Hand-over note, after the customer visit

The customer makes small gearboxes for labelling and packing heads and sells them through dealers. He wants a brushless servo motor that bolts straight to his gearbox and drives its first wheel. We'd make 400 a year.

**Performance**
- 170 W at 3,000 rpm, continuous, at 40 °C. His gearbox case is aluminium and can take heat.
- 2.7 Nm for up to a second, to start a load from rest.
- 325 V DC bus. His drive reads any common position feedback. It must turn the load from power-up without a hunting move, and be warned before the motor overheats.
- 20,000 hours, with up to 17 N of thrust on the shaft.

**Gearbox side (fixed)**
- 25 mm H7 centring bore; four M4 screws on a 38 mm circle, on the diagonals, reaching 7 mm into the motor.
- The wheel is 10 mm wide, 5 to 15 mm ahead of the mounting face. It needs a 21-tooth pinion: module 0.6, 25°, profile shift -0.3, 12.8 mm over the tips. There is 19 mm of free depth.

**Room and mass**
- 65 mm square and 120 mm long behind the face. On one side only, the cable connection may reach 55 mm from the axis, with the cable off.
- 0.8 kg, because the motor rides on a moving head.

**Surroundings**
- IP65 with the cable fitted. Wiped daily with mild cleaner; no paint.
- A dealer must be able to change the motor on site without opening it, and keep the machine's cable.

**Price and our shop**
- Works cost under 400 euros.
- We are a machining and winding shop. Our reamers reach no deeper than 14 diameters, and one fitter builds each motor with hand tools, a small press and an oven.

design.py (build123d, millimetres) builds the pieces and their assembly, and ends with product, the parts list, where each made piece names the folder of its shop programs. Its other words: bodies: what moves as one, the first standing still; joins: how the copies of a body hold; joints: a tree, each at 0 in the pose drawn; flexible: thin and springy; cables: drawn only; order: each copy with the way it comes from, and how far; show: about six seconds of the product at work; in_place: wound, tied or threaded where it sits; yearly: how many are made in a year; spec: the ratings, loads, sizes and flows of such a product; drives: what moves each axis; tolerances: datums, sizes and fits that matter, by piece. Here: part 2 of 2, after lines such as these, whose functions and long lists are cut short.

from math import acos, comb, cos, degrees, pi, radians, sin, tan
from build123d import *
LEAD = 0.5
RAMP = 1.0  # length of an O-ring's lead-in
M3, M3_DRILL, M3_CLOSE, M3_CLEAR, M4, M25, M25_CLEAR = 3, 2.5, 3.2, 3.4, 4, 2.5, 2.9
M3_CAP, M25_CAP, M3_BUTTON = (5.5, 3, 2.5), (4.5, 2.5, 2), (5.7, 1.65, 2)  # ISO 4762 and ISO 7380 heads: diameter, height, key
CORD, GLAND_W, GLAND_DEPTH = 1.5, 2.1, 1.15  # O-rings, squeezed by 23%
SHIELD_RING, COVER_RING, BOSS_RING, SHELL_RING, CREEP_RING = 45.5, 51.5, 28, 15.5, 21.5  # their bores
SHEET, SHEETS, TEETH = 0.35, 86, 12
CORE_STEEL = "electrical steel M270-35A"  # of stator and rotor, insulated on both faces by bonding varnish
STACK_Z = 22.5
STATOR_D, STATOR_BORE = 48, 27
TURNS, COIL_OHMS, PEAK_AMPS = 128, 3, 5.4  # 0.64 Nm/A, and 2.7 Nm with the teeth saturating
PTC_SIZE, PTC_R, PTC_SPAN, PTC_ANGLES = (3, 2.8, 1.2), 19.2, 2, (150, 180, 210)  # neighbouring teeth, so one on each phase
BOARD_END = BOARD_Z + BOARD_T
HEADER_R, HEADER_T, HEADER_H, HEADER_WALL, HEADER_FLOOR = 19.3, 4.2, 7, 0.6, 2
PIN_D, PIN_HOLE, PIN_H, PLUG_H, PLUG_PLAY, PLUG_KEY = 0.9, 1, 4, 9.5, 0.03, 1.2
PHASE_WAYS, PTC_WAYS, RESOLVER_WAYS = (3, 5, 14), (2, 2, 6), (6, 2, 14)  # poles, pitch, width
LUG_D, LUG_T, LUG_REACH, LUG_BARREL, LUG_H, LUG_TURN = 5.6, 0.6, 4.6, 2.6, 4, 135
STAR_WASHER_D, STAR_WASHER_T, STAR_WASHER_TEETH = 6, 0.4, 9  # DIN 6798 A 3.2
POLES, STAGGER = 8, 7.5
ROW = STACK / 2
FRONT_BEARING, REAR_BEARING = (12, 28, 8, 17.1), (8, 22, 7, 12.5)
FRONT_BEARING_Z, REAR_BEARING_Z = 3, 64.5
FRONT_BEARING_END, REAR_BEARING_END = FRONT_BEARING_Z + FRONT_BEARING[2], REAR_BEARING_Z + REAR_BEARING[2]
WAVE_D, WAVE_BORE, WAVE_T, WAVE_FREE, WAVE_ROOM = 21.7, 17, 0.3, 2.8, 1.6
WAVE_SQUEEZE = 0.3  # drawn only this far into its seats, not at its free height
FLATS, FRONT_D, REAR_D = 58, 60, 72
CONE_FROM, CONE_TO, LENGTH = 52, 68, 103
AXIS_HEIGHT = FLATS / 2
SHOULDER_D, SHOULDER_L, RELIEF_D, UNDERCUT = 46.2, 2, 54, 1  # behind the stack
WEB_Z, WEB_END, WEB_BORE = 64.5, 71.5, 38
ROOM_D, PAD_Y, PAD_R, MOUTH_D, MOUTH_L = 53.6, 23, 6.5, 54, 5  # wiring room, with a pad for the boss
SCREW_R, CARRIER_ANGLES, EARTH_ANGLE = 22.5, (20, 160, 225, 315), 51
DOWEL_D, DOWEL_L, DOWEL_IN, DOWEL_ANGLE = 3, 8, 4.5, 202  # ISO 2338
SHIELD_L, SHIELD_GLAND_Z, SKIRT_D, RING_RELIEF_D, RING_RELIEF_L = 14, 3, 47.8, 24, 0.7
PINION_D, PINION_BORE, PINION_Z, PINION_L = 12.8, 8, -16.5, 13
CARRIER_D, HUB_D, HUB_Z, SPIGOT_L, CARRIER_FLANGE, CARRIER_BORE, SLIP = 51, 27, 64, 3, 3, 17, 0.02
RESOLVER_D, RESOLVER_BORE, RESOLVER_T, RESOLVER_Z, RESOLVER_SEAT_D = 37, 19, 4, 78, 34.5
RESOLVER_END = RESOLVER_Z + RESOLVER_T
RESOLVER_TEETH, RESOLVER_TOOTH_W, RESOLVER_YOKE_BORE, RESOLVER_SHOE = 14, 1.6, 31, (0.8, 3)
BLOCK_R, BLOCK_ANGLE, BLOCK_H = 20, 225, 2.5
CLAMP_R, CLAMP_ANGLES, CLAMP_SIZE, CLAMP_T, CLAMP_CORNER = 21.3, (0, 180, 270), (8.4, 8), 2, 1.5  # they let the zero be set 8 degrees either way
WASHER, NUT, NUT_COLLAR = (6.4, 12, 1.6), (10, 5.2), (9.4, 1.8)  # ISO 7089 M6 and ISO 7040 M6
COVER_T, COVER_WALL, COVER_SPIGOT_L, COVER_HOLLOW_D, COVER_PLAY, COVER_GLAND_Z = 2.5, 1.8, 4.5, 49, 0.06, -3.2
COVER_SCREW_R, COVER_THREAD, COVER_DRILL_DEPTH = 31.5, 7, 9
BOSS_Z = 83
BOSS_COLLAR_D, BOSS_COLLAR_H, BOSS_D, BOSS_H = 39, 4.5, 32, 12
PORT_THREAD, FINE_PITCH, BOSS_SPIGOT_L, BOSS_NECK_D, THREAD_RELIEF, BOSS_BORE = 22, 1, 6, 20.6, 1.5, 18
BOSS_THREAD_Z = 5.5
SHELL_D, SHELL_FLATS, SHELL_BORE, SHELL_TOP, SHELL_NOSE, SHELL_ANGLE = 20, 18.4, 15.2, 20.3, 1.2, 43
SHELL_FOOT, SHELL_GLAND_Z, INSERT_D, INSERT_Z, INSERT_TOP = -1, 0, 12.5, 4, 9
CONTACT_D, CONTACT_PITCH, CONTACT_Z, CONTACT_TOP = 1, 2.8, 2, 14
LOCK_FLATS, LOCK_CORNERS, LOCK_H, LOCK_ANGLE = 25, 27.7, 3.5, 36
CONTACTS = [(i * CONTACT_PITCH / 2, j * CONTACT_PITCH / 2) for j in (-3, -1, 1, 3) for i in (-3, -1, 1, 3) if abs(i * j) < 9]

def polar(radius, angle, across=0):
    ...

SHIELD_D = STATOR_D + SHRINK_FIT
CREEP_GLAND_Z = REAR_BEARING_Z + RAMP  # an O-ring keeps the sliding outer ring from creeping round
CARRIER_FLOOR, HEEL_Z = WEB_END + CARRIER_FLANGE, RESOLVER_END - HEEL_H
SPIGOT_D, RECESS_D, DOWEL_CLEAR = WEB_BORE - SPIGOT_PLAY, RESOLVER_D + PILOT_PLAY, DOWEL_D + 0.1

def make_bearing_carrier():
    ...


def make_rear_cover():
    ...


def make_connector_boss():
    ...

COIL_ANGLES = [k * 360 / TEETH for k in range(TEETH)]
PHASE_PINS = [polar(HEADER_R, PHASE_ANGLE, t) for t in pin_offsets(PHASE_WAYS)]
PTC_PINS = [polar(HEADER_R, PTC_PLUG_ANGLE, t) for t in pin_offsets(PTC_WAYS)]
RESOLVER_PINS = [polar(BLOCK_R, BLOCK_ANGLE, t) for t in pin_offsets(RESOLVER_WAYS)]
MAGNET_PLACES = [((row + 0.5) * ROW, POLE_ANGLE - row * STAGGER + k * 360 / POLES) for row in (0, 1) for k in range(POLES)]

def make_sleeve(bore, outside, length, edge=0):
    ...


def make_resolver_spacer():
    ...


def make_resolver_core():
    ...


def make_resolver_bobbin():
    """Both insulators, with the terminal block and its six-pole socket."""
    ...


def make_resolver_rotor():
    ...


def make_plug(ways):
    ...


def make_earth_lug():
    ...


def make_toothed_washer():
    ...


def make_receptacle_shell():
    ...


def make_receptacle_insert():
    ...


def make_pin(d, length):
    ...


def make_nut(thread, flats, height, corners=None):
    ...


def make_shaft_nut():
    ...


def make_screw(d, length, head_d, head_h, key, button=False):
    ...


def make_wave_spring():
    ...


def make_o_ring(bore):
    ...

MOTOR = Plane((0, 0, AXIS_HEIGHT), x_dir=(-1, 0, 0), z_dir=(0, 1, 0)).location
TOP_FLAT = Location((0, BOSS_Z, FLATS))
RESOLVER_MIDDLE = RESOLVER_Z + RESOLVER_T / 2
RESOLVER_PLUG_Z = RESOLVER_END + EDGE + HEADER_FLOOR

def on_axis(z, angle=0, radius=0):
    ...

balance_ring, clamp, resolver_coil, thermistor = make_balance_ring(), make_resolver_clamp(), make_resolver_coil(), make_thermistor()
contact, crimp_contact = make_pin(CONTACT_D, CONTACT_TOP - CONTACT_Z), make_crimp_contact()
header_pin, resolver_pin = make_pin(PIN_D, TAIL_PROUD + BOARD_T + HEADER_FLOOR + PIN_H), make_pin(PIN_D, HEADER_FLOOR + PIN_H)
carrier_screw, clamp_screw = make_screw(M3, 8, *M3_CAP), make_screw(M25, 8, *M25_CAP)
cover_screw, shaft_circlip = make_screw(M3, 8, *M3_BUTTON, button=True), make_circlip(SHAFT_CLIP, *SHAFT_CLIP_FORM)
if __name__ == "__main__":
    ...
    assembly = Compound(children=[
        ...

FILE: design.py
        on_axis(REAR_BEARING_END - WAVE_SQUEEZE / 2) * make_wave_spring(),  # Wave washer-1
        on_axis(0) * make_bearing_carrier(),  # Bearing carrier-1
        on_axis(CREEP_GLAND_Z + GLAND_W / 2) * make_o_ring(CREEP_RING),  # Bearing O-ring-1
        on_axis(WEB_END - DOWEL_IN, DOWEL_ANGLE, SCREW_R) * make_pin(DOWEL_D, DOWEL_L),  # Dowel-1
        *[on_axis(CARRIER_FLOOR, a, SCREW_R) * carrier_screw for a in CARRIER_ANGLES],  # Carrier screw
        on_axis(REAR_BEARING_END) * make_resolver_spacer(),  # Resolver spacer-1
        on_axis(RESOLVER_Z) * make_resolver_rotor(),  # Resolver rotor-1
        on_axis(RESOLVER_END) * make_sleeve(*WASHER),  # Shaft washer-1
        on_axis(RESOLVER_END + WASHER[2]) * make_shaft_nut(),  # Shaft nut-1
        on_axis(RESOLVER_MIDDLE, BLOCK_ANGLE) * make_resolver_core(),  # Resolver core-1
        on_axis(RESOLVER_MIDDLE, BLOCK_ANGLE) * make_resolver_bobbin(),  # Resolver bobbin-1
        *[on_axis(RESOLVER_MIDDLE, BLOCK_ANGLE + k * 360 / RESOLVER_TEETH) * resolver_coil for k in range(RESOLVER_TEETH)],  # Resolver coil
        on_axis(RESOLVER_PLUG_Z, BLOCK_ANGLE, BLOCK_R) * make_plug(RESOLVER_WAYS),  # Resolver plug-1
        *[MOTOR * Pos(*pin, RESOLVER_PLUG_Z - HEADER_FLOOR) * resolver_pin for pin in RESOLVER_PINS],  # Resolver terminal
        *[MOTOR * Pos(*pin, RESOLVER_PLUG_Z) * crimp_contact for pin in RESOLVER_PINS],  # Crimp contact
        *[on_axis(RESOLVER_END, a, CLAMP_R) * clamp for a in CLAMP_ANGLES],  # Resolver clamp
        *[on_axis(RESOLVER_END + CLAMP_T, a, CLAMP_R) * clamp_screw for a in CLAMP_ANGLES],  # Clamp screw
        on_axis(WEB_END, EARTH_ANGLE, SCREW_R) * Rot(0, 0, LUG_TURN) * make_earth_lug(),  # Earth lug-1
        on_axis(WEB_END + LUG_T, EARTH_ANGLE, SCREW_R) * make_toothed_washer(),  # Toothed lock washer-1
        on_axis(WEB_END + LUG_T + STAR_WASHER_T, EARTH_ANGLE, SCREW_R) * make_screw(M3, 8, *M3_CAP),  # Earth screw-1
        on_axis(LENGTH) * make_rear_cover(),  # Rear cover-1
        on_axis(LENGTH + COVER_GLAND_Z + GLAND_W / 2) * make_o_ring(COVER_RING),  # Cover O-ring-1
        *[on_axis(LENGTH + COVER_T, 45 + 90 * k, COVER_SCREW_R) * cover_screw for k in range(4)],  # Cover screw
        TOP_FLAT * make_connector_boss(),  # Connector boss-1
        TOP_FLAT * Pos(0, 0, -GLAND_DEPTH / 2) * make_o_ring(BOSS_RING),  # Boss O-ring-1
        TOP_FLAT * Rot(0, 0, SHELL_ANGLE) * make_receptacle_shell(),  # Receptacle shell-1
        TOP_FLAT * Pos(0, 0, INSERT_Z) * make_receptacle_insert(),  # Receptacle insert-1
        *[TOP_FLAT * Pos(x, y, CONTACT_Z) * contact for x, y in CONTACTS],  # Receptacle contact
        TOP_FLAT * Pos(0, 0, SHELL_GLAND_Z + GLAND_W / 2) * make_o_ring(SHELL_RING),  # Receptacle O-ring-1
        TOP_FLAT * Pos(0, 0, BOSS_H) * Rot(0, 0, LOCK_ANGLE) * make_nut(SHELL_D, LOCK_FLATS, LOCK_H, LOCK_CORNERS),  # Lock nut-1
    ])


def copies(name, count):
    return [f"{name}-{k + 1}" for k in range(count)]


def made(name, material, finish, **more):
    return {name: {"folder": name.lower().replace(" ", "_"), "material": material, "finish": finish, **more}}


def thread(male, d, pitch, start, end):
    return {"male": male, "d": d, "pitch": pitch, "from": start, "to": end}


def on_seat(diameter, z):
    """A point on the underside of a turned face."""
    return [0, -diameter / 2, z]


SPIGOT_MIDDLE = WEB_END - SPIGOT_L / 2
STATOR_SEAT, SPIGOT_SEAT = on_seat(STATOR_D, STACK_Z + ROW), on_seat(SPIGOT_D, SPIGOT_MIDDLE)
FRONT, REAR, ABOVE = [0, -1, 0], [0, 1, 0], [0, 0, 1]


def put(names, way, travel):
    return {"put": [names] if isinstance(names, str) else names, "from": way, "travel": travel}


def wire(size, colour, place, z, contact, reach, rise, *guides):
    """A core of the pigtail. It leaves its plug or lug rearward and sweeps up into a contact of the receptacle."""
    start = (MOTOR * Pos(*place, z)).position
    end = (TOP_FLAT * Pos(*CONTACTS[contact], CONTACT_Z)).position
    poles = [start, start + Vector(0, reach, 0), *[Vector(end.X + share * (start.X - end.X), end.Y + back, high) for share, back, high in guides], end - Vector(0, 0, rise), end]

    def blend(points, t):
        n = len(points) - 1
        return sum((p * (comb(n, k) * t ** k * (1 - t) ** (n - k)) for k, p in enumerate(points)), Vector())

    ways, steps = [b - a for a, b in zip(poles, poles[1:])], 2 * len(poles) - 4
    return {"d": size, "finish": f"{colour} plastic", "through": [["frame", list(blend(poles, k / steps)), list(blend(ways, k / steps).normalized())] for k in range(steps + 1)]}


POWER_WIRE, SIGNAL_WIRE = 1.3, 0.8  # PTFE cores of 0.5 and 0.14 mm2
PLUG_END = BOARD_END + HEADER_FLOOR + PLUG_H
LUG_PLACE = polar(SCREW_R + LUG_REACH * cos(radians(LUG_TURN)), EARTH_ANGLE, LUG_REACH * sin(radians(LUG_TURN)))
RESOLVER_ROUTE = [(1, 20, 29), (0.3, 20, 48), (-0.2, 2, 38)]  # share of the way across, behind the contact, height
# Phases and earth take the receptacle's four inner contacts, away from its earthed shell; the signal pairs lie round them
PHASE_CONTACTS, EARTH_CONTACT, PTC_CONTACTS, RESOLVER_CONTACTS = (7, 8, 4), 3, (0, 1), (5, 9, 11, 10, 6, 2)
STATOR_SHEETS, ROTOR_SHEETS = copies("Stator lamination", SHEETS), copies("Rotor lamination", SHEETS)
MIDDLE_SHEETS = ROTOR_SHEETS[SHEETS // 4::SHEETS // 2]
COILS, LINERS, MAGNETS = copies("Stator coil", TEETH), copies("Slot liner", TEETH), copies("Rotor magnet", 2 * POLES)
THERMISTORS = copies("Thermistor", len(PTC_ANGLES))
CRIMPS = copies("Crimp contact", len(PHASE_PINS + PTC_PINS + RESOLVER_PINS))
PLUGS = {"Phase plug": CRIMPS[:3], "PTC plug": CRIMPS[3:5], "Resolver plug": CRIMPS[5:]}
TERMINALS = [*copies("Phase terminal", 3), *copies("PTC terminal", 2), *copies("Resolver terminal", 6)]
PHASE_HEADER, PTC_HEADER = "keyed pin header, 3 poles at 5 mm, 630 V 6 A", "keyed pin header, 2 poles at 2 mm"
RESOLVER = "variable-reluctance resolver size 15, 4X, 7 V 10 kHz, 8 mm keyed bore"
RECEPTACLE = "push-pull panel connector M20 x 1, power inlet with 4 + 8 poles, 630 V 6 A, IP67"
NICKEL = "satin nickel"

product = {
    "name": "Brushless servo motor, 170 W, with resolver and pinion",
    "yearly": 400,
    "pieces": {
        **made("Housing", "aluminium 6061-T6", NICKEL, threads=[thread(False, PORT_THREAD, FINE_PITCH, [0, FLATS / 2, BOSS_Z], [0, PAD_Y, BOSS_Z])]),
        **made("Front shield", "aluminium 6061-T6", "aluminium"),
        **made("Bearing carrier", "aluminium 6061-T6", "aluminium"),
        **made("Rear cover", "aluminium 6061-T6", NICKEL),
        **made("Connector boss", "aluminium 6061-T6", NICKEL, threads=[thread(True, PORT_THREAD, FINE_PITCH, [0, 0, -THREAD_RELIEF], [0, 0, -BOSS_SPIGOT_L]),
                                                                      thread(False, SHELL_D, FINE_PITCH, [0, 0, BOSS_H], [0, 0, BOSS_THREAD_Z])]),
        **made("Rating label", "PET", "white plastic"),
        **made("Stator lamination", CORE_STEEL, "steel"),
        **made("Rotor lamination", CORE_STEEL, "steel"),
        **made("Slot liner", "PET", "#efe6cf plastic"),
        **made("End insulator", "PA6-GF30 V0", "black plastic"),
        **made("Star board", "FR4", "green plastic"),
        **made("Shaft", "stainless steel 420", "stainless steel"),
        **made("Pinion", "stainless steel 420", "stainless steel"),
        **made("Balance ring", "aluminium 6061-T6", "aluminium"),
        **made("Resolver spacer", "stainless steel 303", "stainless steel"),
        **made("Resolver clamp", "stainless steel 304", "stainless steel"),
        "Stator coil": {"bought": f"enamelled copper wire 0.28 mm, class F, {TURNS} turns", "material": "copper", "finish": "copper", "grams": 6},  # needle-wound, then varnished with the board
        "Rotor magnet": {"bought": "NdFeB N42UH crowned segment, 15 mm, nickel-plated", "material": "NdFeB", "finish": "nickel", "grams": 1.8},
        "Rotor wrap": {"bought": "aramid yarn in epoxy resin", "material": "aramid", "finish": "#c9a227 plastic", "grams": 0.7},
        "Thermistor": {"bought": "PTC thermistor 130 C, DIN 44081", "finish": "blue plastic", "grams": 0.1},
        "Front bearing outer ring": {"bought": "BEARING 6001"},  # both bearings are 2Z C3, with grease for 150 C
        "Front bearing inner ring": {"bought": "BEARING 6001"},
        "Rear bearing outer ring": {"bought": "BEARING 608"},
        "Rear bearing inner ring": {"bought": "BEARING 608"},
        "Bore circlip": {"bought": "retaining ring DIN 472 28 x 1.2", "material": "spring steel", "finish": "blackened steel", "flexible": True},
        "Shaft circlip": {"bought": "retaining ring DIN 471 12 x 1", "material": "spring steel", "finish": "blackened steel", "flexible": True},
        "Wave washer": {"bought": f"wave washer {WAVE_BORE} x {WAVE_D} x {WAVE_T}, free height {WAVE_FREE}, 60 N at {WAVE_ROOM}", "material": "spring steel", "finish": "blackened steel", "flexible": True},
        "Lip seal": {"bought": "radial shaft seal 12 x 20 x 4, FKM", "material": "rubber FKM", "finish": "#27465f rubber", "grams": 2},
        "Shield O-ring": {"bought": f"ORING {SHIELD_RING}x{CORD}", "material": "rubber FKM"},
        "Cover O-ring": {"bought": f"ORING {COVER_RING}x{CORD}", "material": "rubber FKM"},
        "Bearing O-ring": {"bought": f"ORING {CREEP_RING}x{CORD}", "material": "rubber FKM"},
        "Boss O-ring": {"bought": f"ORING {BOSS_RING}x{CORD}", "material": "rubber FKM"},
        "Receptacle O-ring": {"bought": f"ORING {SHELL_RING}x{CORD}", "material": "rubber FKM"},
        "Resolver core": {"bought": RESOLVER, "material": "steel", "finish": "steel", "grams": 14.5},
        "Resolver bobbin": {"bought": RESOLVER, "material": "PBT-GF30", "finish": "black plastic", "grams": 3},
        "Resolver coil": {"bought": RESOLVER, "material": "copper", "finish": "copper", "grams": 0.35},
        "Resolver rotor": {"bought": RESOLVER, "material": "steel", "finish": "steel", "grams": 5.6},
        "Receptacle shell": {"bought": RECEPTACLE, "material": "brass", "finish": "chrome", "grams": 21,
                             "threads": [thread(True, SHELL_D, FINE_PITCH, [0, 0, SHELL_TOP - SHELL_NOSE], [0, 0, BOSS_THREAD_Z + LEAD])]},
        "Receptacle insert": {"bought": RECEPTACLE, "material": "PBT-GF30", "finish": "black plastic", "grams": 0.7},
        "Receptacle contact": {"bought": RECEPTACLE, "material": "brass", "finish": "gold", "grams": 0.08},
        "Lock nut": {"bought": "thin lock nut M20 x 1, 25 across flats, nickel-plated brass", "material": "brass", "finish": "nickel", "grams": 6.4,
                     "threads": [thread(False, SHELL_D, FINE_PITCH, [0, 0, 0], [0, 0, LOCK_H])]},
        "Phase header": {"bought": PHASE_HEADER, "material": "PA6-GF30 V0", "finish": "white plastic", "grams": 0.3},
        "Phase plug": {"bought": "keyed crimp plug, 3 poles at 5 mm, 630 V 6 A", "material": "PA6 V0", "finish": "white plastic", "grams": 0.35},
        "PTC header": {"bought": PTC_HEADER, "material": "PA6-GF30 V0", "finish": "white plastic", "grams": 0.13},
        "PTC plug": {"bought": "keyed crimp plug, 2 poles at 2 mm", "material": "PA6 V0", "finish": "white plastic", "grams": 0.13},
        "Resolver plug": {"bought": "keyed crimp plug, 6 poles at 2 mm", "material": "PA6 V0", "finish": "white plastic", "grams": 0.3},
        "Phase terminal": {"bought": PHASE_HEADER, "material": "brass", "finish": "tin"},
        "PTC terminal": {"bought": PTC_HEADER, "material": "brass", "finish": "tin"},
        "Resolver terminal": {"bought": RESOLVER, "material": "brass", "finish": "tin"},
        "Crimp contact": {"bought": "crimp socket contact for 0.9 mm pins, 6 A", "material": "phosphor bronze", "finish": "tin"},
        "Earth lug": {"bought": "angled ring terminal M3, 0.5 mm2, tinned", "material": "copper", "finish": "tin", "grams": 0.25},
        "Toothed lock washer": {"bought": "toothed lock washer DIN 6798 A 3.2", "material": "spring steel", "finish": "zinc steel"},
        "Earth screw": {"bought": "ISO4762 M3x8"},
        "Carrier screw": {"bought": "ISO4762 M3x8"},  # these, the clamp and cover screws and the boss go in with thread-locking adhesive
        "Clamp screw": {"bought": "ISO4762 M2.5x8"},
        "Cover screw": {"bought": "ISO7380 M3x8", "material": "stainless steel 304", "finish": "stainless steel"},
        "Dowel": {"bought": f"ISO2338 {DOWEL_D}x{DOWEL_L}"},
        "Shaft washer": {"bought": "ISO7089 M6"},
        "Shaft nut": {"bought": "ISO7040 M6"},
    },
    "bodies": {
        "frame": ["Housing-1"],
        "rotor": ["Shaft-1", "Pinion-1", *copies("Shaft circlip", 2), "Front bearing inner ring-1", "Rear bearing inner ring-1", *copies("Balance ring", 2), *ROTOR_SHEETS, *MAGNETS,
                  "Rotor wrap-1", "Resolver spacer-1", "Resolver rotor-1", "Shaft washer-1", "Shaft nut-1"],
    },
    "joins": [
        ["Front shield-1", "Housing-1", "press"],  # shrunk in, with the housing at 130 C
        ["Lip seal-1", "Front shield-1", "press"],
        ["Bearing O-ring-1", "Bearing carrier-1", "press"],  # squeezed in its groove
        ["Rear bearing outer ring-1", "Bearing O-ring-1", "press"],  # greased rubber keeps the ring from turning, and lets the wave washer slide it
        ["Receptacle insert-1", "Receptacle shell-1", "press"],
        *[[name, "Receptacle insert-1", "press"] for name in copies("Receptacle contact", len(CONTACTS))],
        ["Dowel-1", "Housing-1", "press"],  # m6 in H7, only tapped in; the carrier keeps it captive
        ["Rating label-1", "Housing-1", "glue"],
        *[[sheet, "Housing-1", "press"] for sheet in STATOR_SHEETS[:-round(UNDERCUT / SHEET)]],  # shrunk in at 150 C, wet with retaining compound
        *[[a, b, "glue"] for stack in (STATOR_SHEETS, ROTOR_SHEETS) for a, b in zip(stack, stack[1:])],
        *[[name, cap, "linked"] for name in COILS for cap in copies("End insulator", 2)],  # wound tight over them and varnished
        *[[name, "Star board-1", "solder"] for name in (*COILS, *THERMISTORS, *TERMINALS[:5])],
        *[[name, COILS[COIL_ANGLES.index(a)], "glue"] for name, a in zip(THERMISTORS, PTC_ANGLES)],
        *[[crimp, f"{plug}-1", "press"] for plug, crimps in PLUGS.items() for crimp in crimps],  # each latches in its cavity by a lance
        *[[crimp, terminal, "press"] for crimp, terminal in zip(CRIMPS, TERMINALS)],  # sprung sockets, pulled off by hand
        *[[name, "Shaft-1", "press"] for name in ("Pinion-1", "Front bearing inner ring-1", "Rear bearing inner ring-1")],  # each against a shoulder
        *[[name, "Shaft-1", "glue"] for name in (*copies("Balance ring", 2), *MIDDLE_SHEETS)],
        *[[name, MIDDLE_SHEETS[k // POLES], "glue"] for k, name in enumerate(MAGNETS)],  # bonded to every sheet under it
        *[["Rotor wrap-1", name, "glue"] for name in MAGNETS],
    ],
    "joints": [{"name": "shaft", "type": "hinge", "on": "frame", "moves": "rotor", "at": [0, FRONT_BEARING_Z + FRONT_BEARING[2] / 2, AXIS_HEIGHT], "axis": REAR}],
    # The rated torque needs the flange bolted to metal that takes away most of the 50 W of loss; the peak lasts a second.
    "drives": [{"joint": "shaft", "by": ["Stator coil-1", "Rotor magnet-1"], "rated": 0.54, "peak": 2.7, "speed": 18000, "brake": False}],
    # Rails, all from the outside drive through the receptacle; its stop button and safe torque off cut the phases.
    #   U, V, W: PWM from a 325 to 560 V DC bus, fused and limited in the drive, 0.94 A at stall, 5.4 A peak; phase plug, star board, twelve coils.
    #   Earth: lug under a screw of its own in the housing.
    #   T1, T2: the drive's thermistor input, 2.5 V 1 mA; PTC plug, star board, three thermistors in series.
    #   R1, R2: resolver excitation, 7 V 10 kHz 60 mA; S1 to S4: sine and cosine back to the drive; resolver plug.
    # The cores are soldered to the receptacle and crimped to their contacts before it is screwed in
    "cables": [
        *[wire(POWER_WIRE, colour, pin, PLUG_END, contact, *sweep) for colour, pin, contact, sweep in zip(("brown", "black", "grey"), PHASE_PINS, PHASE_CONTACTS, ((8, 9), (11, 4), (8, 10)))],
        wire(POWER_WIRE, "#8fb52a", LUG_PLACE, WEB_END + LUG_H, EARTH_CONTACT, 7, 6),
        *[wire(SIGNAL_WIRE, "blue", pin, PLUG_END, contact, *sweep) for pin, contact, sweep in zip(PTC_PINS, PTC_CONTACTS, ((6, 5), (8, 7)))],
        *[wire(SIGNAL_WIRE, colour, pin, RESOLVER_PLUG_Z + PLUG_H, contact, 8, 4, *RESOLVER_ROUTE)
          for colour, pin, contact in zip(("red", "white", "yellow", "blue", "orange", "black"), RESOLVER_PINS, RESOLVER_CONTACTS)],
    ],
    "order": [
        {"group": "board", "steps": [{"put": ["Star board-1"]}, put(["Phase header-1", *TERMINALS[:3]], REAR, 10), put(["PTC header-1", *TERMINALS[3:5]], REAR, 10)]},
        {"group": "stator", "steps": [
            {"put": STATOR_SHEETS[:1]},
            *[put(sheet, REAR, 10) for sheet in STATOR_SHEETS[1:]],
            put(LINERS, REAR, 40),
            put("End insulator-1", FRONT, 15),
            put("End insulator-2", REAR, 15),
            {"put": COILS, "in_place": "wound"},
            put(THERMISTORS, REAR, 15),
            put("@board", REAR, 15)]},
        {"group": "shield", "steps": [
            {"put": ["Front shield-1"]},
            put(["Front bearing outer ring-1", "Front bearing inner ring-1"], REAR, 30),
            put("Bore circlip-1", REAR, 20),
            put("Shield O-ring-1", FRONT, 15)]},
        {"group": "rotor", "steps": [
            {"put": ["Shaft-1"]},
            put("Balance ring-1", REAR, 75),
            *[put(sheet, REAR, 75) for sheet in ROTOR_SHEETS],
            *[put(name, [-cos(radians(a)), 0, sin(radians(a))], 15) for name, (_, a) in zip(MAGNETS, MAGNET_PLACES)],
            put("Balance ring-2", REAR, 45),
            put("Shaft circlip-2", REAR, 45),
            {"put": ["Rotor wrap-1"], "in_place": "wound"},
            put(["Rear bearing outer ring-1", "Rear bearing inner ring-1"], REAR, 35),
            put("@shield", FRONT, 45),
            put("Shaft circlip-1", FRONT, 25),
            put("Lip seal-1", FRONT, 25),
            put("Pinion-1", FRONT, 20)]},
        {"group": "receptacle", "steps": [
            {"put": ["Receptacle shell-1", "Receptacle insert-1", *copies("Receptacle contact", len(CONTACTS))]},
            put("Receptacle O-ring-1", [0, 0, -1], 10)]},
        *[{"group": plug, "steps": [{"put": [f"{plug}-1"]}, put(crimps, REAR, 15)]} for plug, crimps in PLUGS.items()],
        {"group": "carrier", "steps": [{"put": ["Bearing carrier-1"]}, put("Wave washer-1", FRONT, 15), put("Bearing O-ring-1", FRONT, 10)]},
        {"group": "cover", "steps": [{"put": ["Rear cover-1"]}, put("Cover O-ring-1", FRONT, 10)]},
        {"put": ["Housing-1"]},
        put("Dowel-1", REAR, 45),
        put("@stator", FRONT, 80),
        put("Boss O-ring-1", ABOVE, 10),
        put("Connector boss-1", ABOVE, 15),
        put("@receptacle", ABOVE, 25),
        put("Lock nut-1", ABOVE, 15),
        put("@Phase plug", REAR, 50),
        put("@PTC plug", REAR, 50),
        put("Earth lug-1", REAR, 40),
        put("Toothed lock washer-1", REAR, 40),
        put("Earth screw-1", REAR, 45),
        put("@carrier", REAR, 50),
        put(copies("Carrier screw", 4), REAR, 45),
        put("@rotor", FRONT, 100),
        put("Resolver spacer-1", REAR, 40),
        put(["Resolver rotor-1", "Resolver core-1", "Resolver bobbin-1", *copies("Resolver coil", RESOLVER_TEETH), *TERMINALS[5:]], REAR, 40),  # its rotor first, then its stator
        put("Shaft washer-1", REAR, 30),
        put("Shaft nut-1", REAR, 30),
        put(copies("Resolver clamp", 3), REAR, 30),
        put(copies("Clamp screw", 3), REAR, 35),
        put("@Resolver plug", REAR, 30),
        put("@cover", REAR, 20),
        put(copies("Cover screw", 4), REAR, 15),
        put("Rating label-1", [1, 0, 1], 15),
    ],
    # The seats that centre the rotor; those of each piece are turned in one chucking.
    "tolerances": {
        "Housing": {"general": "ISO 2768-mK", "datums": [on_seat(2 * SCREW_R, WEB_END), STATOR_SEAT],
                    "features": [{"at": at, "size": "H7"} for at in (on_seat(STATOR_D, FRONT_BEARING_END), STATOR_SEAT, on_seat(WEB_BORE, SPIGOT_MIDDLE))]},
        "Front shield": {"general": "ISO 2768-mK", "features": [{"at": on_seat(SHIELD_D, z), "size": "h6"} for z in (SHIELD_GLAND_Z / 2, FRONT_BEARING_END)]},
        "Bearing carrier": {"general": "ISO 2768-mK", "datums": [on_seat(CARRIER_D - 2 * RAMP, WEB_END), SPIGOT_SEAT], "features": [{"at": SPIGOT_SEAT, "size": "h6"}]},
    },
    "show": [{"move": {"shaft": 90}, "seconds": 0.7}, {"move": {"shaft": 180}, "seconds": 0.7}, {"move": {"shaft": 360}, "seconds": 0.9},
             {"move": {"shaft": 0}, "seconds": 1.2}, {"move": {"shaft": 1080}, "seconds": 2.5, "steady": True}],
    "spec": {"grams": 800, "volts": 325, "watts": 170, "ip": 65, "mates": [["Front shield-1", "PCD 38"]],
             "loads": [{"joint": "shaft", "newton_metres": 2.7},
                       {"on": "Pinion-1", "newtons": 470, "way": [0, 0, -1], "at": [0, PINION_Z + PINION_L / 2, AXIS_HEIGHT + PINION_D / 2]},
                       {"on": "Pinion-1", "newtons": 17, "way": REAR, "at": [0, PINION_Z, AXIS_HEIGHT]}]},
}
